We keep getting asked for a four-bolt square flange bearing unit for 20 mm shafts, by people who build conveyors, fans and farm machines. It bolts to the machine's wall and carries the shaft's end. Their frames are welded, so the wall can be 2° out of square either way. The shafts are plain h7 bar and nobody will machine them, so the unit has to lock itself on, and some conveyors reverse. When the bearing wears out, they want to change it and keep the rest.

It must drop into the standard size 204 position: four M10 bolts on a 64 mm square, bearing centre 15 mm from the wall. Keep it within 95 mm square and 37 mm off the wall, and under 0.7 kg. It should stand 5,500 N across the shaft at rest, pulling parallel to a side of the flange, and 1,200 N along the shaft either way. In normal running, count on 1,000 N across the shaft at 1,000 rpm for 20,000 hours. It lives in dust and splashed water, from -15 to 80 °C, and gets greased with an ordinary gun, the kind that grips DIN 71412 heads.

This is a cheap product and we'd make about 100,000 a year. We're a bearing works with our own iron foundry. Two limits to respect: the moulding line can set only one core per casting, and the lathes have time for one chucking per casting.

# The design

**What the crooked wall decides**

The 2° is the hardest line in the brief. A single-row ball bearing held rigidly accepts only a few minutes of arc before its balls run up the groove walls, so something has to swivel. One way is a self-aligning bearing, with two rows of balls on a spherical raceway. Its inner ring then tilts against its own seals. With a seal 6 mm from the centre, 2° moves the sealing land 6.1 × tan 2° = 0.21 mm sideways, which uses up most of a 0.25 mm lip squeeze. The other way is to make the outside of the whole bearing a sphere and let it swivel in the housing. The rings and seals then stay true to each other, and one row of balls is enough. I take that.

For the sphere I use the common size 204 insert: 47 mm diameter, outer ring 17 mm wide, inner ring 31 mm long. Spares will then interchange.

**The housing, and getting a ball into a socket**

Two pressed steel shells could clamp the insert, but a sheet has no wall for a grease thread 5 mm long, and a welded boss would cost another operation. We have a foundry, so the housing is grey iron, cast in green sand.

The socket has to close round the sphere on both sides to take thrust. A split casting means two castings and joint bolts. A 47 mm open mouth with a retaining ring adds a part and a groove, and loses the seat behind the equator. Instead I cast two opposite slots into the back, 20 mm wide and 51 mm across. The insert goes in on edge, 17 mm into 20, and swings through 90°. The slots come from the same single core as the 56 mm recess in the back. They stop at the equator and lie on a diagonal, under two bolt pads, so they miss the seat under the most loaded ball when the load pulls parallel to a side.

The rear mouth is 45.8 mm. The long end of the inner ring passes it only if the insert is eased 0.7 mm across the slots. Behind the equator the seat is a band between 45.8 and 47 mm with the slots taken out, about 63 mm². Thrust toward the wall puts 1,200 / 63 = 19 MPa on it, which is low for iron.

The flange is 86 mm square. The pads are 11 mm high where the bolts clamp, and the panels between them are 7 mm, which saves about 60 g. Each pad has a 19 mm flat for the M10 head. The 12 mm holes also pass 7/16 inch bolts. At 40 N m a bolt pulls 40 / (0.2 × 0.01) = 20,000 N, so with a friction of 0.15 four of them hold 12,000 N against sliding.

Outside walls have 1.5° of draft. Paint goes on before machining. The back, both mouths, the seat and the grease groove are then turned in one chucking from the rear, which keeps the seat square to the mounting face. The seat is 0.01 mm under the sphere. That firm fit holds the tilt and keeps the outer ring from creeping, so there is no pin.

**Balls and rings**

I use 7.938 mm (5/16 inch) balls on a 34.5 mm circle. They go in by pushing the inner ring aside. The crescent lets ball centres spread over about 196°. Eight touching balls span 186°; a ninth would need 213°. So eight it is. The static rating is 13.2 × 8 × 7.938² = 6,650 N. The dynamic rating by ISO 281 is 1.3 × 59.3 × 8^(2/3) × 7.938^1.8 = 12,800 N.

Both rings are 100Cr6, turned from tube, hardened and ground. The outer ring is hardened through. The inner ring is induction hardened at the raceway only, because its long end carries threads. The cage is two pressed halves of 0.5 mm strip, riveted between the balls.

**Holding a plain shaft**

An eccentric collar is an extra part and can work loose when the conveyor reverses. Two set screws through the inner ring hold equally both ways. I use M5 cup points, 4 mm long and 62° apart. On the shaft they end 0.8 mm below the ring's surface; M4 screws 6 mm long would stand 1.2 mm proud, turn with the shaft and could catch a sleeve. An M4 only 4 mm long has a socket just 1.5 mm deep. The load on a socket's walls goes with torque / (key² × depth): 2.2 / (2² × 1.5) = 0.37 for that one, but 2.75 / (2.5² × 2) = 0.22 for the short M5, the same as for the long M4. At 2.75 N m each presses with 2.75 / (0.2 × 0.005) = 2,750 N. With a friction of 0.15 at the tips and in the bore, the pair holds 2 × 2,750 × 0.15 × (1 + cos 31°) = 1,530 N along the shaft. The screw axes stand 29.3 mm from the wall and the boss ends at 25.5 mm, so a key reaches them from the side.

**Dirt out, grease through**

Each side has two barriers. A nitrile lip, moulded onto a pressed steel carrier, rubs on the ground inner ring. Outside it, a pressed flinger turns with the shaft and leaves a 0.25 mm gap to the outer ring. The lip leans outward, so grease pressure lifts it and old grease leaves, while splash from outside presses it down.

New grease enters at an M6 nipple with the 6.5 mm head that the gun grips. It runs round a groove in the seat and through two 1.2 mm holes in the outer ring. The groove is 2.5 mm wide so that the holes still meet it when the insert tilts. The nipple ends 40 mm from the shaft's axis, inside the flange's 43 mm.

Balls, rivets, set screws and nipple are bought.

**Assembly**

1. Mould the lips onto their carriers.
2. Lay the inner ring off centre in the outer ring, feed in the balls, centre the ring and space them.
3. Fit the cage halves and close the rivets.
4. Grease, press in the seals and roll their edges into the outer ring. Press on the flingers.
5. Pass the insert through the slots on edge and swing it round, grease holes toward the groove.
6. Start the set screws, leaving the bore clear, and fit the nipple.

**Check against the brief**

- Mounting: met. Bolts on 64 mm, bearing centre at 15 mm.
- Room: met. 86 mm square and 33.3 mm deep, or 33.8 mm at 2° of tilt, within 95 and 37 mm.
- Mass: met, at 0.6 kg against 0.7 kg. The housing is about 60 cm³ of iron, 0.43 kg, and the rest about 0.17 kg.
- 2° each way: met. At 3° the inner ring still clears the wall by 1.6 mm and both grease holes stay partly open.
- 5,500 N at rest: the raceways meet it at 6,650 N, with one condition. The 6 mm grease port breaks into the seat, so the nipple must not point the way the load pulls. The housing's strength isn't shown: the stress in the boss beside the slots has to be worked out. The set screws are to be tested: if one stops in line with the load, its tip can carry all 5,500 N, twice the 2,750 N that clamps it. How far it then sinks into the bar needs a sum too; if the clamp is lost, the lock must change to larger screws or a clamp collar.
- 20,000 hours: the raceways meet it by calculation. (12,800 / 1,000)³ = 2,097 million turns, or 35,000 hours at 1,000 rpm. Wear of the lips is to be tested.
- 1,200 N along the shaft: the raceways carry it, as they may take a quarter of their static rating, 1,660 N, and so does the seat; the grip on the shaft is to be tested. The 1,530 N rests on assumed friction. M6 screws would clamp harder; with M5, shock loads want a flat or a shoulder on the shaft, which the brief rules out, so M6 must come in if the test falls short.
- Reversing: the screws have no preferred direction, and a locking patch; that they stay tight is to be tested.
- Dust, splash and -15 to 80 °C: nitrile and lithium grease suit the range; sealing is to be tested.
- Greasing: the head fits the gun. The lips should lift at about 2 bar, an estimate still to be tested.
- Changing the bearing: the insert swings out and a spare goes in, but the unit has to come off the wall, because the slots open to the rear. The spare's grip in the seat is to be tested.
- One core, one chucking: met. The bolt holes and grease port are drilled off the lathes.
- Cost: not costed. That, and whether matching the inserts keeps pace with 100,000 a year, must be worked out before release.

Two more weak spots remain. The seat's grip depends on a hundredth of a millimetre, so housings and inserts are matched by swivel torque; a spare insert is not matched, and its grip has to be checked when it is fitted. Spares need size classes and the housing a matching mark, which isn't in the model yet. And the inner ring's long end turns in the open with the shaft, so the host machine has to guard it, though no screw stands out of it to catch a sleeve.

design.py (build123d, millimetres) builds the pieces and their assembly, and ends with product, the parts list, where each made piece names the folder of its shop programs. Its other words: bodies: what moves as one, the first standing still; joins: how the copies of a body hold; joints: a tree, each at 0 in the pose drawn; holds_by: the pair that keeps a setting, or hand, or load; couples: gears, screws, belts and cables; order: each copy with the way it comes from, and how far; show: about six seconds of the product at work; stands: false if it is held, hung or bolted down; mounted: what a wall, door or bench holds; set: formed after fitting; comes_out: pulls right out; planet: wheels on a carrier; part_of: the larger machine; yearly: how many are made in a year; spec: the ratings, loads, sizes and flows of such a product; turn: leaves its place by turning; fills: oil, gas, sand, potting or vacuum in a vessel, not drawn.

FILE: design.py
"""Four-bolt square flange bearing unit, size 204: a sealed ball bearing insert in a cast housing."""
import math

from build123d import *


# Housing: z is the shaft's axis, z = 0 the mounting face
SIDE = 86
BOLT_SQUARE = 64  # UCF 204, JIS B 1559
BOLT_HOLE = 12
PAD_D = SIDE - BOLT_SQUARE
PAD_H = 11
PAD_ROUND = 1
PAD_FILLET = 1.5
PANEL_H = 7
PANEL_ROUND = 2
PANEL_INSET = 0.1
BOSS_D = 61.5
BOSS_H = 25.5
BOSS_ROUND = 2
BOSS_FILLET = 1.2
STEP_D = 52.5
STEP_Z = BOSS_H - 2
STEP_ROUND = 0.9
MOUTH_D = 44.4
REAR_D = 45.8  # lets the inner ring pass on edge
DRAFT = 1.5
SEAT_D = 47  # sphere of a 204 insert, ISO 9628
SEAT_GRIP = 0.01  # a firm J7 seat, matched to its insert by swivel torque; it holds the outer ring without a pin
SEAT_Z = 15
RECESS_D, RECESS_H = 56, 3.5
SLOT_D, SLOT_W, SLOT_ANGLE = 51, 20, 45  # loading slots under two pads, off the load line whichever side is up
GROOVE_D, GROOVE_W, GROOVE_Z = 48.4, 2.5, 19.5  # grease groove
PORT_Z = 17.5
PORT_X = 29.5
PORT_SPOT = 9  # flat under the nipple

# Insert: z = 0 is the plane of the balls
BORE = 20  # ISO 9628, for an h7 shaft
BORE_ROUND = 1.3
INNER_D = 29.6  # UC 204
INNER_LONG, INNER_SHORT, OUTER_W = 18.3, 12.7, 17  # UC 204, ISO 9628
INNER_ROUND = 0.8
OUTER_EDGE = 0.2
OUTER_BORE = 39.2
SEAL_SEAT_D = 41.6
SEAL_Z = 6.1  # shoulder for the seal
SEAL_FILLET = 0.5
LOCK_D, LOCK_W = 42.1, 0.8  # groove that the seal's rim is rolled into
GREASE_HOLE, GREASE_HOLE_Z = 1.2, 4.7  # midway between raceway and seal shoulder, 0.8 clear of each
BALL_D, BALLS, BALL_CIRCLE = 7.938, 8, 34.5  # 5/16 inch balls
RACE_R = 4.1
RADIAL_PLAY = 0.02  # set by matching balls to the gauged rings
INNER_RACE_D = BALL_CIRCLE - BALL_D - RADIAL_PLAY / 2
OUTER_RACE_D = BALL_CIRCLE + BALL_D + RADIAL_PLAY / 2
CAGE_T, CAGE_W, CAGE_BEND = 0.5, 3.6, 0.6
POCKET_R = 4.12
RIVET_D, RIVET_HOLE = 1.2, 1.3
SHEET_T, SHEET_BEND = 0.4, 0.4  # seal carrier and flinger
CARRIER_GRIP, FLINGER_GRIP = 0.06, 0.1  # interference on faces that the press tool sizes
CARRIER_BORE, CARRIER_H = 32.8, 1.7
LIP_HEEL_D, LIP_COVER = 36, 0.9  # rubber on both faces of the carrier
LIP_LEAN, LIP_TIP, LIP_CROOK, LIP_GRIP = math.radians(40), 0.3, 1, 0.5
LIP_R = (INNER_D - LIP_GRIP) / 2  # the sealing edge, in the plane of the shoulder
LIP_CREST = (LIP_R + LIP_TIP * math.sin(LIP_LEAN), LIP_TIP * math.cos(LIP_LEAN))  # the outer corner of the tip
FLINGER_D = SEAL_SEAT_D - 0.5
FLINGER_LAND_D = 35
FLINGER_CONE_D = 37.8
FLINGER_STEP = 0.7
FLINGER_COLLAR = 2  # ends 0.6 clear of the fitted lip
FLINGER_SHIFT = SHEET_T * math.tan(math.atan2(2 * FLINGER_STEP, FLINGER_CONE_D - FLINGER_LAND_D) / 2)  # of the cone's underside

# Cup point set screws, M5 x 4, which end 0.8 below the ring's surface: at 2.75 N m each presses with 2750 N; friction of 0.15 at the tips and in the bore holds 1500 N of thrust
SCREW_D, SCREW_PITCH, SCREW_L, SCREW_KEY, SCREW_CUP = 5, 0.8, 4, 2.5, 2.5
SCREW_Z = INNER_LONG - 4
SCREW_ANGLES = (90, 28)
SCREW_TOP = BORE / 2 + SCREW_L + 0.1
SCREW_SINK = 5.8  # spares the seal lip as it passes over the holes

NIPPLE_D, NIPPLE_PITCH, NIPPLE_THREAD = 6, 1, 5  # a taper thread, which seals on its flanks and ends 1 clear of the outer ring
NIPPLE_AF, NIPPLE_HEX, NIPPLE_H = 7, 3, 10.5
NIPPLE_NECK, NIPPLE_HEAD, NIPPLE_TIP = 4.9, 6.5, 4.4

ON_FLOOR = (Align.CENTER, Align.CENTER, Align.MIN)
HANGING = (Align.CENTER, Align.CENTER, Align.MAX)


def lean(height):
    """How far a drafted wall leans over that height."""
    return height * math.tan(math.radians(DRAFT))


def radius(point):
    return math.hypot(point.X, point.Y)


def corners(sketch, *points):
    """The sketch's vertices nearest to the given points."""
    return [sketch.vertices().sort_by_distance(p)[0] for p in points]


def casting_body():
    """The outside of the casting: plate, four diagonal bolt pads and the boss with its stepped mouth."""
    with BuildPart() as body:
        with BuildSketch():
            RectangleRounded(SIDE - 2 * PANEL_INSET, SIDE - 2 * PANEL_INSET, PAD_D / 2 + 1)
        extrude(amount=PANEL_H, taper=DRAFT)
        fillet(body.edges().group_by(Axis.Z)[-1], PANEL_ROUND)
        with BuildSketch():
            for angle in (45, -45):
                SlotCenterToCenter(BOLT_SQUARE * math.sqrt(2), PAD_D, rotation=angle)
        extrude(amount=PAD_H, taper=DRAFT)
        with BuildSketch():
            Circle(BOSS_D / 2)
        extrude(amount=BOSS_H, taper=DRAFT)

        def on_boss(edge):
            return all(abs(radius(p) + lean(p.Z) - BOSS_D / 2) < 0.01 for p in edge.positions([0, 0.5, 1]))

        def level(z):
            return body.edges().filter_by(lambda e: all(abs(p.Z - z) < 0.01 for p in e.positions([0, 0.5, 1])))

        fillet(level(PAD_H).filter_by(on_boss, reverse=True), PAD_ROUND)
        fillet(level(PANEL_H).filter_by(GeomType.LINE).filter_by(Axis.X, reverse=True).filter_by(Axis.Y, reverse=True), PAD_FILLET)
        fillet(body.edges().filter_by(on_boss).filter_by_position(Axis.Z, 1, PAD_H + 1), BOSS_FILLET)
        fillet(level(BOSS_H), BOSS_ROUND)
        with BuildSketch(Plane.XY.offset(BOSS_H)):
            Circle(STEP_D / 2)
        extrude(amount=STEP_Z - BOSS_H, taper=2 * DRAFT, mode=Mode.SUBTRACT)
        fillet(level(STEP_Z) + level(BOSS_H).sort_by(SortBy.RADIUS)[:1], STEP_ROUND)
    return body.part


def rear_opening():
    """The cast recess in the back, and the two slots through which the insert goes in edgewise; they end at the seat's equator."""
    with BuildPart() as opening:
        with BuildSketch():
            Circle(SLOT_D / 2)
            Rectangle(SIDE, SLOT_W, rotation=SLOT_ANGLE, mode=Mode.INTERSECT)
            fillet(vertices(), 1.5)
        extrude(amount=SEAT_Z, taper=DRAFT)
        fillet(opening.edges().group_by(Axis.Z)[-1], 1)
        with BuildSketch():
            Circle(RECESS_D / 2)
        extrude(amount=RECESS_H, taper=2 * DRAFT)
        fillet(opening.edges().filter_by_position(Axis.Z, RECESS_H - 0.1, RECESS_H + 0.1).filter_by(GeomType.CIRCLE).sort_by(SortBy.RADIUS)[-1], 1.5)
    return opening.part


def make_housing():
    body, opening = casting_body(), rear_opening()
    with BuildPart() as housing:
        add(body)
        add(opening, mode=Mode.SUBTRACT)
        with BuildSketch(Plane.XZ):  # both mouths, spherical seat and grease groove
            with Locations((0, SEAT_Z)):
                Circle((SEAT_D - SEAT_GRIP) / 2)
            Rectangle(MOUTH_D, BOSS_H, align=(Align.CENTER, Align.MIN))
            Rectangle(REAR_D, SEAT_Z, align=(Align.CENTER, Align.MIN))
            with Locations((0, GROOVE_Z)):
                Rectangle(GROOVE_D, GROOVE_W)
            Rectangle(SIDE, BOSS_H, align=(Align.MIN, Align.MIN), mode=Mode.INTERSECT)
        revolve(axis=Axis.Z, mode=Mode.SUBTRACT)
        with GridLocations(BOLT_SQUARE, BOLT_SQUARE, 2, 2):
            Hole(BOLT_HOLE / 2)
        with Locations(Plane(origin=(PORT_X, 0, PORT_Z), z_dir=(1, 0, 0))):  # grease port
            Cylinder(PORT_SPOT / 2, 2, align=ON_FLOOR, mode=Mode.SUBTRACT)
            Cylinder(NIPPLE_D / 2, PORT_X - MOUTH_D / 2, align=HANGING, mode=Mode.SUBTRACT)
    return housing.part


def make_outer_ring():
    with BuildPart() as ring:
        with BuildSketch(Plane.XZ) as section:
            Circle(SEAT_D / 2)
            with Locations((OUTER_BORE / 2, 0)):
                Rectangle(SEAT_D, OUTER_W, align=(Align.MIN, Align.CENTER), mode=Mode.INTERSECT)
            chamfer(corners(section, (SEAT_D / 2, OUTER_W / 2), (SEAT_D / 2, -OUTER_W / 2)), OUTER_EDGE)
            with Locations((OUTER_RACE_D / 2 - RACE_R, 0)):
                Circle(RACE_R, mode=Mode.SUBTRACT)
            with Locations((0, SEAL_Z + OUTER_W / 2), (0, -SEAL_Z - OUTER_W / 2)):
                RectangleRounded(SEAL_SEAT_D, OUTER_W, SEAL_FILLET, mode=Mode.SUBTRACT)
            with GridLocations(0, 2 * (SEAL_Z + CARRIER_H) - LOCK_W, 1, 2):
                Rectangle(LOCK_D, LOCK_W, mode=Mode.SUBTRACT)
        revolve(axis=Axis.Z)
        with Locations(Plane.YZ.shift_origin((0, 0, GREASE_HOLE_Z))):
            Hole(GREASE_HOLE / 2)
    return ring.part


def screw_place(angle, r=SCREW_TOP):
    """A place on a set screw's axis, z outward; its top, if no radius is given."""
    return Rot(0, 0, angle) * Pos(r, 0, SCREW_Z) * Rot(0, 90, 0)


def make_inner_ring():
    with BuildPart() as ring:
        with BuildSketch(Plane.XZ) as section:
            with Locations((BORE / 2, -INNER_SHORT)):
                Rectangle((INNER_D - BORE) / 2, INNER_SHORT + INNER_LONG, align=Align.MIN)
            fillet(section.vertices().group_by(Axis.X)[0], BORE_ROUND)
            fillet(section.vertices().group_by(Axis.X)[-1], INNER_ROUND)
            with Locations((INNER_RACE_D / 2 + RACE_R, 0)):
                Circle(RACE_R, mode=Mode.SUBTRACT)
        revolve(axis=Axis.Z)
        with Locations(*[screw_place(angle, INNER_D / 2) for angle in SCREW_ANGLES]):
            CounterSinkHole(SCREW_D / 2, SCREW_SINK / 2, depth=BORE / 2, counter_sink_angle=90)
    return ring.part


def pocket_dome(r, floor, bend):
    """A dome of radius r round a ball's centre, blended into the plane z = floor."""
    with BuildPart() as pocket:
        with BuildSketch(Plane.XZ) as section:
            Circle(r)
            with Locations((0, floor)):
                Rectangle(3 * r, 2 * r, align=(Align.CENTER, Align.MAX))
            fillet(corners(section, (r, floor)), bend)
            with Locations((0, floor)):
                Rectangle(2 * r, 2 * r, align=Align.MIN, mode=Mode.INTERSECT)
        revolve(axis=Axis.Z)
    return pocket.part


def make_cage_half():
    outside, inside = pocket_dome(POCKET_R + CAGE_T, CAGE_T, CAGE_BEND), pocket_dome(POCKET_R, 0, CAGE_BEND + CAGE_T)
    with BuildPart() as cage:
        Cylinder(BALL_CIRCLE, CAGE_T, align=ON_FLOOR)
        with PolarLocations(BALL_CIRCLE / 2, BALLS):
            add(outside)
            add(inside, mode=Mode.SUBTRACT)
        with BuildSketch():
            Circle((BALL_CIRCLE + CAGE_W) / 2)
            Circle((BALL_CIRCLE - CAGE_W) / 2, mode=Mode.SUBTRACT)
            with PolarLocations(BALL_CIRCLE / 2, BALLS, 180 / BALLS):
                Circle(RIVET_HOLE / 2, mode=Mode.SUBTRACT)
        extrude(amount=BALL_D, mode=Mode.INTERSECT)
    return cage.part


def make_seal_carrier(rolled=True):
    """A shallow cup whose edge is rolled out into the outer ring's groove; z = 0 is the face that seats on the shoulder."""
    rim, knee = (SEAL_SEAT_D + CARRIER_GRIP) / 2, CARRIER_H - LOCK_W
    edge = LOCK_D / 2 if rolled else rim
    with BuildPart() as carrier:
        with BuildSketch(Plane.XZ) as section:
            Polygon((CARRIER_BORE / 2, 0), (rim, 0), (rim, knee), (edge, CARRIER_H), (edge - SHEET_T, CARRIER_H),
                    (rim - SHEET_T, knee), (rim - SHEET_T, SHEET_T), (CARRIER_BORE / 2, SHEET_T), align=None)
            fillet(corners(section, (rim - SHEET_T, SHEET_T)), SHEET_BEND)
            fillet(corners(section, (rim, 0)), SHEET_BEND + SHEET_T)
        revolve(axis=Axis.Z)
    return carrier.part


def make_seal_lip():
    """Bonded round the carrier's inner edge, and drawn free. The lip leans outward: the land bends it 0.3 further that way,
    it presses with 0.1 N a mm, and old grease lifts it at about 2 bar."""
    edge, heel, top = CARRIER_BORE / 2, LIP_HEEL_D / 2, SHEET_T + LIP_COVER
    knee, crook = (LIP_R + LIP_COVER / math.tan(LIP_LEAN), -LIP_COVER), (LIP_R + LIP_CROOK, -0.1)
    with BuildPart() as lip:
        with BuildSketch(Plane.XZ) as section:
            Polygon((LIP_R, 0), knee, (heel - 0.1, -LIP_COVER), (heel, 0), (edge, 0), (edge, SHEET_T), (heel, SHEET_T),
                    (heel - 0.1, top), (edge - 0.2, top), crook, LIP_CREST, align=None)
            fillet(corners(section, knee, crook), LIP_TIP)
        revolve(axis=Axis.Z)
    return lip.part


def make_flinger():
    """A stepped disc with a collar that points inward; z = 0 is the outer face of its rim."""
    bore, land, cone, rim = (INNER_D - FLINGER_GRIP) / 2, FLINGER_LAND_D / 2, FLINGER_CONE_D / 2, FLINGER_D / 2
    top, end, shift = FLINGER_STEP, FLINGER_STEP - FLINGER_COLLAR, FLINGER_SHIFT
    with BuildPart() as flinger:
        with BuildSketch(Plane.XZ) as section:
            Polygon((bore, end), (bore + SHEET_T, end), (bore + SHEET_T, top - SHEET_T), (land - shift, top - SHEET_T),
                    (cone - shift, -SHEET_T), (rim, -SHEET_T), (rim, 0), (cone, 0), (land, top), (bore, top), align=None)
            fillet(corners(section, (bore + SHEET_T, top - SHEET_T), (land - shift, top - SHEET_T), (cone, 0)), SHEET_BEND)
            fillet(corners(section, (bore, top), (land, top), (cone - shift, -SHEET_T)), SHEET_BEND + SHEET_T)
        revolve(axis=Axis.Z)
    return flinger.part


def make_ball():
    with BuildPart() as ball:
        Sphere(BALL_D / 2)
    return ball.part


def make_rivet():
    """A round-headed solid rivet, as set."""
    head, high, grip = 0.875 * RIVET_D, 0.6 * RIVET_D, 2 * CAGE_T
    with BuildPart() as rivet:
        with BuildSketch(Plane.XZ):
            with BuildLine():
                Polyline((head, 0), (RIVET_D / 2, 0), (RIVET_D / 2, -grip), (head, -grip))
                TangentArc((0, -grip - high), (head, -grip), tangent=(1, 0))
                Line((0, -grip - high), (0, high))
                TangentArc((0, high), (head, 0), tangent=(1, 0))
            make_face()
        revolve(axis=Axis.Z)
    return rivet.part


def make_set_screw():
    with BuildPart() as screw:
        Cylinder(SCREW_D / 2, SCREW_L, align=HANGING)
        chamfer(screw.edges().group_by(Axis.Z)[0], (SCREW_D - SCREW_CUP) / 2 - 0.1)
        chamfer(screw.edges().group_by(Axis.Z)[-1], 0.2)
        with BuildSketch():
            RegularPolygon(SCREW_KEY / 2, 6, major_radius=False)
        extrude(amount=-2, mode=Mode.SUBTRACT)
        with Locations((0, 0, -SCREW_L)):
            Cone(SCREW_CUP / 2, 0, 0.6, align=ON_FLOOR, mode=Mode.SUBTRACT)
    return screw.part


def make_grease_nipple():
    """z = 0 is the underside of the hexagon."""
    neck, head, way, mouth = NIPPLE_NECK / 2, NIPPLE_HEAD / 2, 1.25, 0.8
    with BuildPart() as nipple:
        with BuildSketch(Plane.XZ) as section:
            Polygon((way, -NIPPLE_THREAD), (NIPPLE_D / 2, -NIPPLE_THREAD), (NIPPLE_D / 2, 0), (NIPPLE_AF, 0),
                    (NIPPLE_AF, NIPPLE_HEX - 2), (NIPPLE_AF / 2, NIPPLE_HEX), (neck, NIPPLE_HEX + 1.2), (neck, NIPPLE_H - 4.4),
                    (head, NIPPLE_H - 3.4), (head, NIPPLE_H - 2.4), (NIPPLE_TIP / 2, NIPPLE_H), (mouth, NIPPLE_H),
                    (mouth, NIPPLE_H - 0.6), (way, NIPPLE_H - 1.4), align=None)
            fillet(corners(section, (neck, NIPPLE_HEX + 1.2)), 1.5)
            chamfer(corners(section, (NIPPLE_D / 2, -NIPPLE_THREAD)), 0.6)
        revolve(axis=Axis.Z)
        with BuildSketch():
            RegularPolygon(NIPPLE_AF / 2, 6, major_radius=False, rotation=30)
        extrude(amount=NIPPLE_H, both=True, mode=Mode.INTERSECT)
        with Locations((0, 0, NIPPLE_H - 1)):
            Sphere(1)  # the check ball
    return nipple.part


# The unit stands on its edge, with the long end of the inner ring toward -y
AXIS_Z = SIDE / 2
UNIT = Pos(0, 0, AXIS_Z) * Rot(90, 0, 0)
INSERT = UNIT * Pos(0, 0, SEAT_Z)
SIDES = (INSERT, INSERT * Rot(180, 0, 0))

if __name__ == "__main__":
    ball, cage_half, rivet, carrier = make_ball(), make_cage_half(), make_rivet(), make_seal_carrier()
    lip, flinger, set_screw = make_seal_lip(), make_flinger(), make_set_screw()
    assembly = Compound(children=[
        UNIT * make_housing(),  # Housing-1
        INSERT * make_outer_ring(),  # Outer ring-1
        INSERT * make_inner_ring(),  # Inner ring-1
        *[INSERT * at * ball for at in PolarLocations(BALL_CIRCLE / 2, BALLS)],  # Ball
        *[side * cage_half for side in SIDES],  # Cage half
        *[INSERT * at * Pos(0, 0, CAGE_T) * rivet for at in PolarLocations(BALL_CIRCLE / 2, BALLS, 180 / BALLS)],  # Rivet
        *[side * Pos(0, 0, SEAL_Z) * carrier for side in SIDES],  # Seal carrier
        *[side * Pos(0, 0, SEAL_Z) * lip for side in SIDES],  # Seal lip
        *[side * Pos(0, 0, OUTER_W / 2) * flinger for side in SIDES],  # Flinger
        *[INSERT * screw_place(angle) * set_screw for angle in SCREW_ANGLES],  # Set screw
        UNIT * Pos(PORT_X, 0, PORT_Z) * Rot(0, 90, 0) * make_grease_nipple(),  # Grease nipple-1
    ])

CENTRE = list(INSERT.position)
FRONT, REAR = [0, -1, 0], [0, 1, 0]
ALL_BALLS = [f"Ball-{n + 1}" for n in range(BALLS)]
ALL_RIVETS = [f"Rivet-{n + 1}" for n in range(BALLS)]
ECCENTRIC = (OUTER_BORE - INNER_D) / 2 - 0.1  # how far the inner ring is pushed aside to let the balls in
TILT = 3  # the grease holes still meet the groove
CAGE_RATIO = (1 - BALL_D / BALL_CIRCLE) / 2
BALL_RATIO = -CAGE_RATIO * (BALL_CIRCLE + BALL_D) / BALL_D


def outward(angle):
    return [math.cos(math.radians(angle)), 0, math.sin(math.radians(angle))]


def ball_step(n):
    """Ball n goes in at the wide side of the crescent (+x), and is led round to its place."""
    angle = (n * 360 / BALLS + 180) % 360 - 180
    step = {"put": [ALL_BALLS[n]], "aside": {"Inner ring-1": [-ECCENTRIC, 0, 0]}, "path": [[-ECCENTRIC / 2, 0, 0], [0, -25, 0]]}
    return step | ({"turn": {"at": CENTRE, "axis": REAR, "angle": angle}} if angle else {})


EASE = [0.7 * v for v in outward(SLOT_ANGLE + 90)]  # the insert is eased across the slots, so that its long end passes the rear mouth

product = {
    "name": "Four-bolt square flange bearing unit UCF 204",
    "yearly": 100000,
    "pieces": {
        "Housing": {"folder": "housing", "material": "cast iron", "finish": "#233f78 paint"},  # back, seat and holes are bare
        "Outer ring": {"folder": "outer_ring", "material": "bearing steel 100Cr6", "finish": "bright steel"},
        "Inner ring": {"folder": "inner_ring", "material": "bearing steel 100Cr6", "finish": "bright steel"},
        "Cage half": {"folder": "cage_half", "material": "steel DC01", "finish": "bright steel"},
        "Seal carrier": {"folder": "seal_carrier", "material": "steel DC01", "finish": "zinc steel", "set": True},
        "Seal lip": {"folder": "seal_lip", "material": "rubber NBR", "finish": "black rubber"},
        "Flinger": {"folder": "flinger", "material": "steel DC01", "finish": "zinc steel"},
        "Ball": {"bought": f"BALL {BALL_D}"},
        "Rivet": {"bought": f"RIVET {RIVET_D}x{2 * CAGE_T}"},
        "Set screw": {"bought": "hexagon socket set screw M5x4, cup point, socket 2 deep, 45H, with locking patch",
                      "material": "alloy steel 42CrMo4", "finish": "blackened steel", "grams": 0.4,
                      "threads": [{"male": True, "d": SCREW_D, "pitch": SCREW_PITCH, "from": [0, 0, 0], "to": [0, 0, -SCREW_L]}]},
        "Grease nipple": {"bought": "straight grease nipple M6 x 1, head to DIN 71412 A, thread 5 long, with check ball and spring",
                          "material": "zinc steel", "finish": "zinc steel", "grams": 3,
                          "threads": [{"male": True, "d": NIPPLE_D, "pitch": NIPPLE_PITCH, "from": [0, 0, -NIPPLE_THREAD], "to": [0, 0, 0]}]},
    },
    "bodies": {
        "housing": ["Housing-1", "Grease nipple-1"],
        "outer ring": ["Outer ring-1", "Seal carrier-1", "Seal carrier-2", "Seal lip-1", "Seal lip-2"],
        "inner ring": ["Inner ring-1", "Flinger-1", "Flinger-2"],
        "cage": ["Cage half-1", "Cage half-2", *ALL_RIVETS],
        **{f"ball {n}": [name] for n, name in enumerate(ALL_BALLS, 1)},
        "screw 1": ["Set screw-1"],
        "screw 2": ["Set screw-2"],
    },
    "joins": [
        *[[f"Seal carrier-{n}", "Outer ring-1", "crimp"] for n in (1, 2)],  # pressed in, then its edge is rolled into the groove
        *[[f"Seal lip-{n}", f"Seal carrier-{n}", "overmould"] for n in (1, 2)],
        *[[f"Flinger-{n}", "Inner ring-1", "press"] for n in (1, 2)],  # to depth, by a sleeve that stops on the ring's end
    ],
    "joints": [
        # The working tilt, which in service the shaft sets and holds; without a shaft the insert swings on to 90 degrees
        {"name": "align", "type": "ball", "on": "housing", "moves": "outer ring", "at": CENTRE, "axis": FRONT,
         "range": [-TILT, TILT], "holds_by": ["Outer ring-1", "Housing-1"]},
        {"name": "spin", "type": "hinge", "on": "outer ring", "moves": "inner ring", "at": CENTRE, "axis": FRONT},
        {"name": "orbit", "type": "hinge", "on": "outer ring", "moves": "cage", "at": CENTRE, "axis": FRONT},
        *[{"name": f"roll {n}", "type": "hinge", "on": "cage", "moves": f"ball {n}", "at": list((INSERT * at).position), "axis": FRONT}
          for n, at in enumerate(PolarLocations(BALL_CIRCLE / 2, BALLS), 1)],
        # Inward a screw ends on the host's shaft, or on a flat of it up to 0.9 deep
        *[{"name": f"lock {n}", "type": "screw", "on": "inner ring", "moves": f"screw {n}", "pitch": SCREW_PITCH, "comes_out": True,
           "at": list((INSERT * screw_place(angle)).position), "axis": outward(angle), "range": [-450, 8 * 360]}
          for n, angle in enumerate(SCREW_ANGLES, 1)],
    ],
    "couples": [
        {"follows": "orbit", "drive": "spin", "ratio": CAGE_RATIO, "between": ["Ball-1", "Outer ring-1"], "friction": True, "planet": True},
        *[{"follows": f"roll {n}", "drive": "spin", "ratio": BALL_RATIO, "between": [name, "Inner ring-1"], "friction": True, "planet": True}
          for n, name in enumerate(ALL_BALLS, 1)],
    ],
    "order": [
        *[{"group": f"seal {n}", "steps": [{"put": [f"Seal carrier-{n}"]}, {"put": [f"Seal lip-{n}"], "from": way, "travel": 10}]}
          for n, way in ((1, FRONT), (2, REAR))],
        {"group": "insert", "steps": [
            {"put": ["Outer ring-1"]},
            {"put": ["Inner ring-1"], "from": FRONT, "travel": 25},
            *map(ball_step, sorted(range(BALLS), key=lambda n: abs(n - BALLS / 2))),
            {"put": ["Cage half-2"], "from": REAR, "travel": 20},
            {"put": ["Cage half-1"], "from": FRONT, "travel": 25},
            {"put": ALL_RIVETS, "from": FRONT, "travel": 25},  # they go in with one head and are closed; greasing follows
            {"put": ["@seal 1"], "from": FRONT, "travel": 20},
            {"put": ["@seal 2"], "from": REAR, "travel": 20},
            {"put": ["Flinger-1"], "from": FRONT, "travel": 20},
            {"put": ["Flinger-2"], "from": REAR, "travel": 20},
        ]},
        {"put": ["Housing-1"]},
        {"put": ["@insert"], "turn": {"at": CENTRE, "axis": outward(SLOT_ANGLE), "angle": 90},
         "path": [[0, 1, 0], [EASE[0], 4, EASE[2]], [0, 40, 0]]},
        *[{"put": [f"Set screw-{n}"], "from": outward(angle), "travel": 10} for n, angle in enumerate(SCREW_ANGLES, 1)],
        {"put": ["Grease nipple-1"], "from": [1, 0, 0], "travel": 10},
    ],
    "show": [
        {"move": {"align.tilt": TILT}, "seconds": 0.5},
        {"move": {"align.tilt": 0, "align.lean": TILT}, "seconds": 0.5},
        {"move": {"align.tilt": -TILT, "align.lean": 0}, "seconds": 0.5},
        {"move": {"align.tilt": 0}, "seconds": 0.5},
        {"move": {"lock 1": -180, "lock 2": -180}, "seconds": 1},
        {"move": {"spin": 720}, "seconds": 3, "steady": True},
    ],
    "fills": [{"in": "Outer ring-1", "of": "lithium grease NLGI 2", "litres": 0.0014}],
    "stands": False,
    "mounted": ["Housing-1"],
    "part_of": "conveyor or other machine with a 20 mm shaft",
    "spec": {
        "size": [SIDE, SEAT_Z + INNER_LONG, SIDE],
        "grams": 600,
        "mates": [["Housing-1", "UCF 204"]],
        "loads": [{"on": "Inner ring-1", "newtons": 6650, "way": [0, 0, -1], "at": CENTRE},  # static radial rating
                  {"on": "Inner ring-1", "newtons": 1330, "way": FRONT, "at": CENTRE}],  # thrust, a fifth of that rating
        "flows": [{"of": "grease", "in": [PORT_X - NIPPLE_THREAD - 0.3, -PORT_Z, AXIS_Z], "out": [OUTER_BORE / 2 - 0.3, -SEAT_Z - GREASE_HOLE_Z, AXIS_Z], "bore": 1}],  # from the nipple to the balls
    },
}
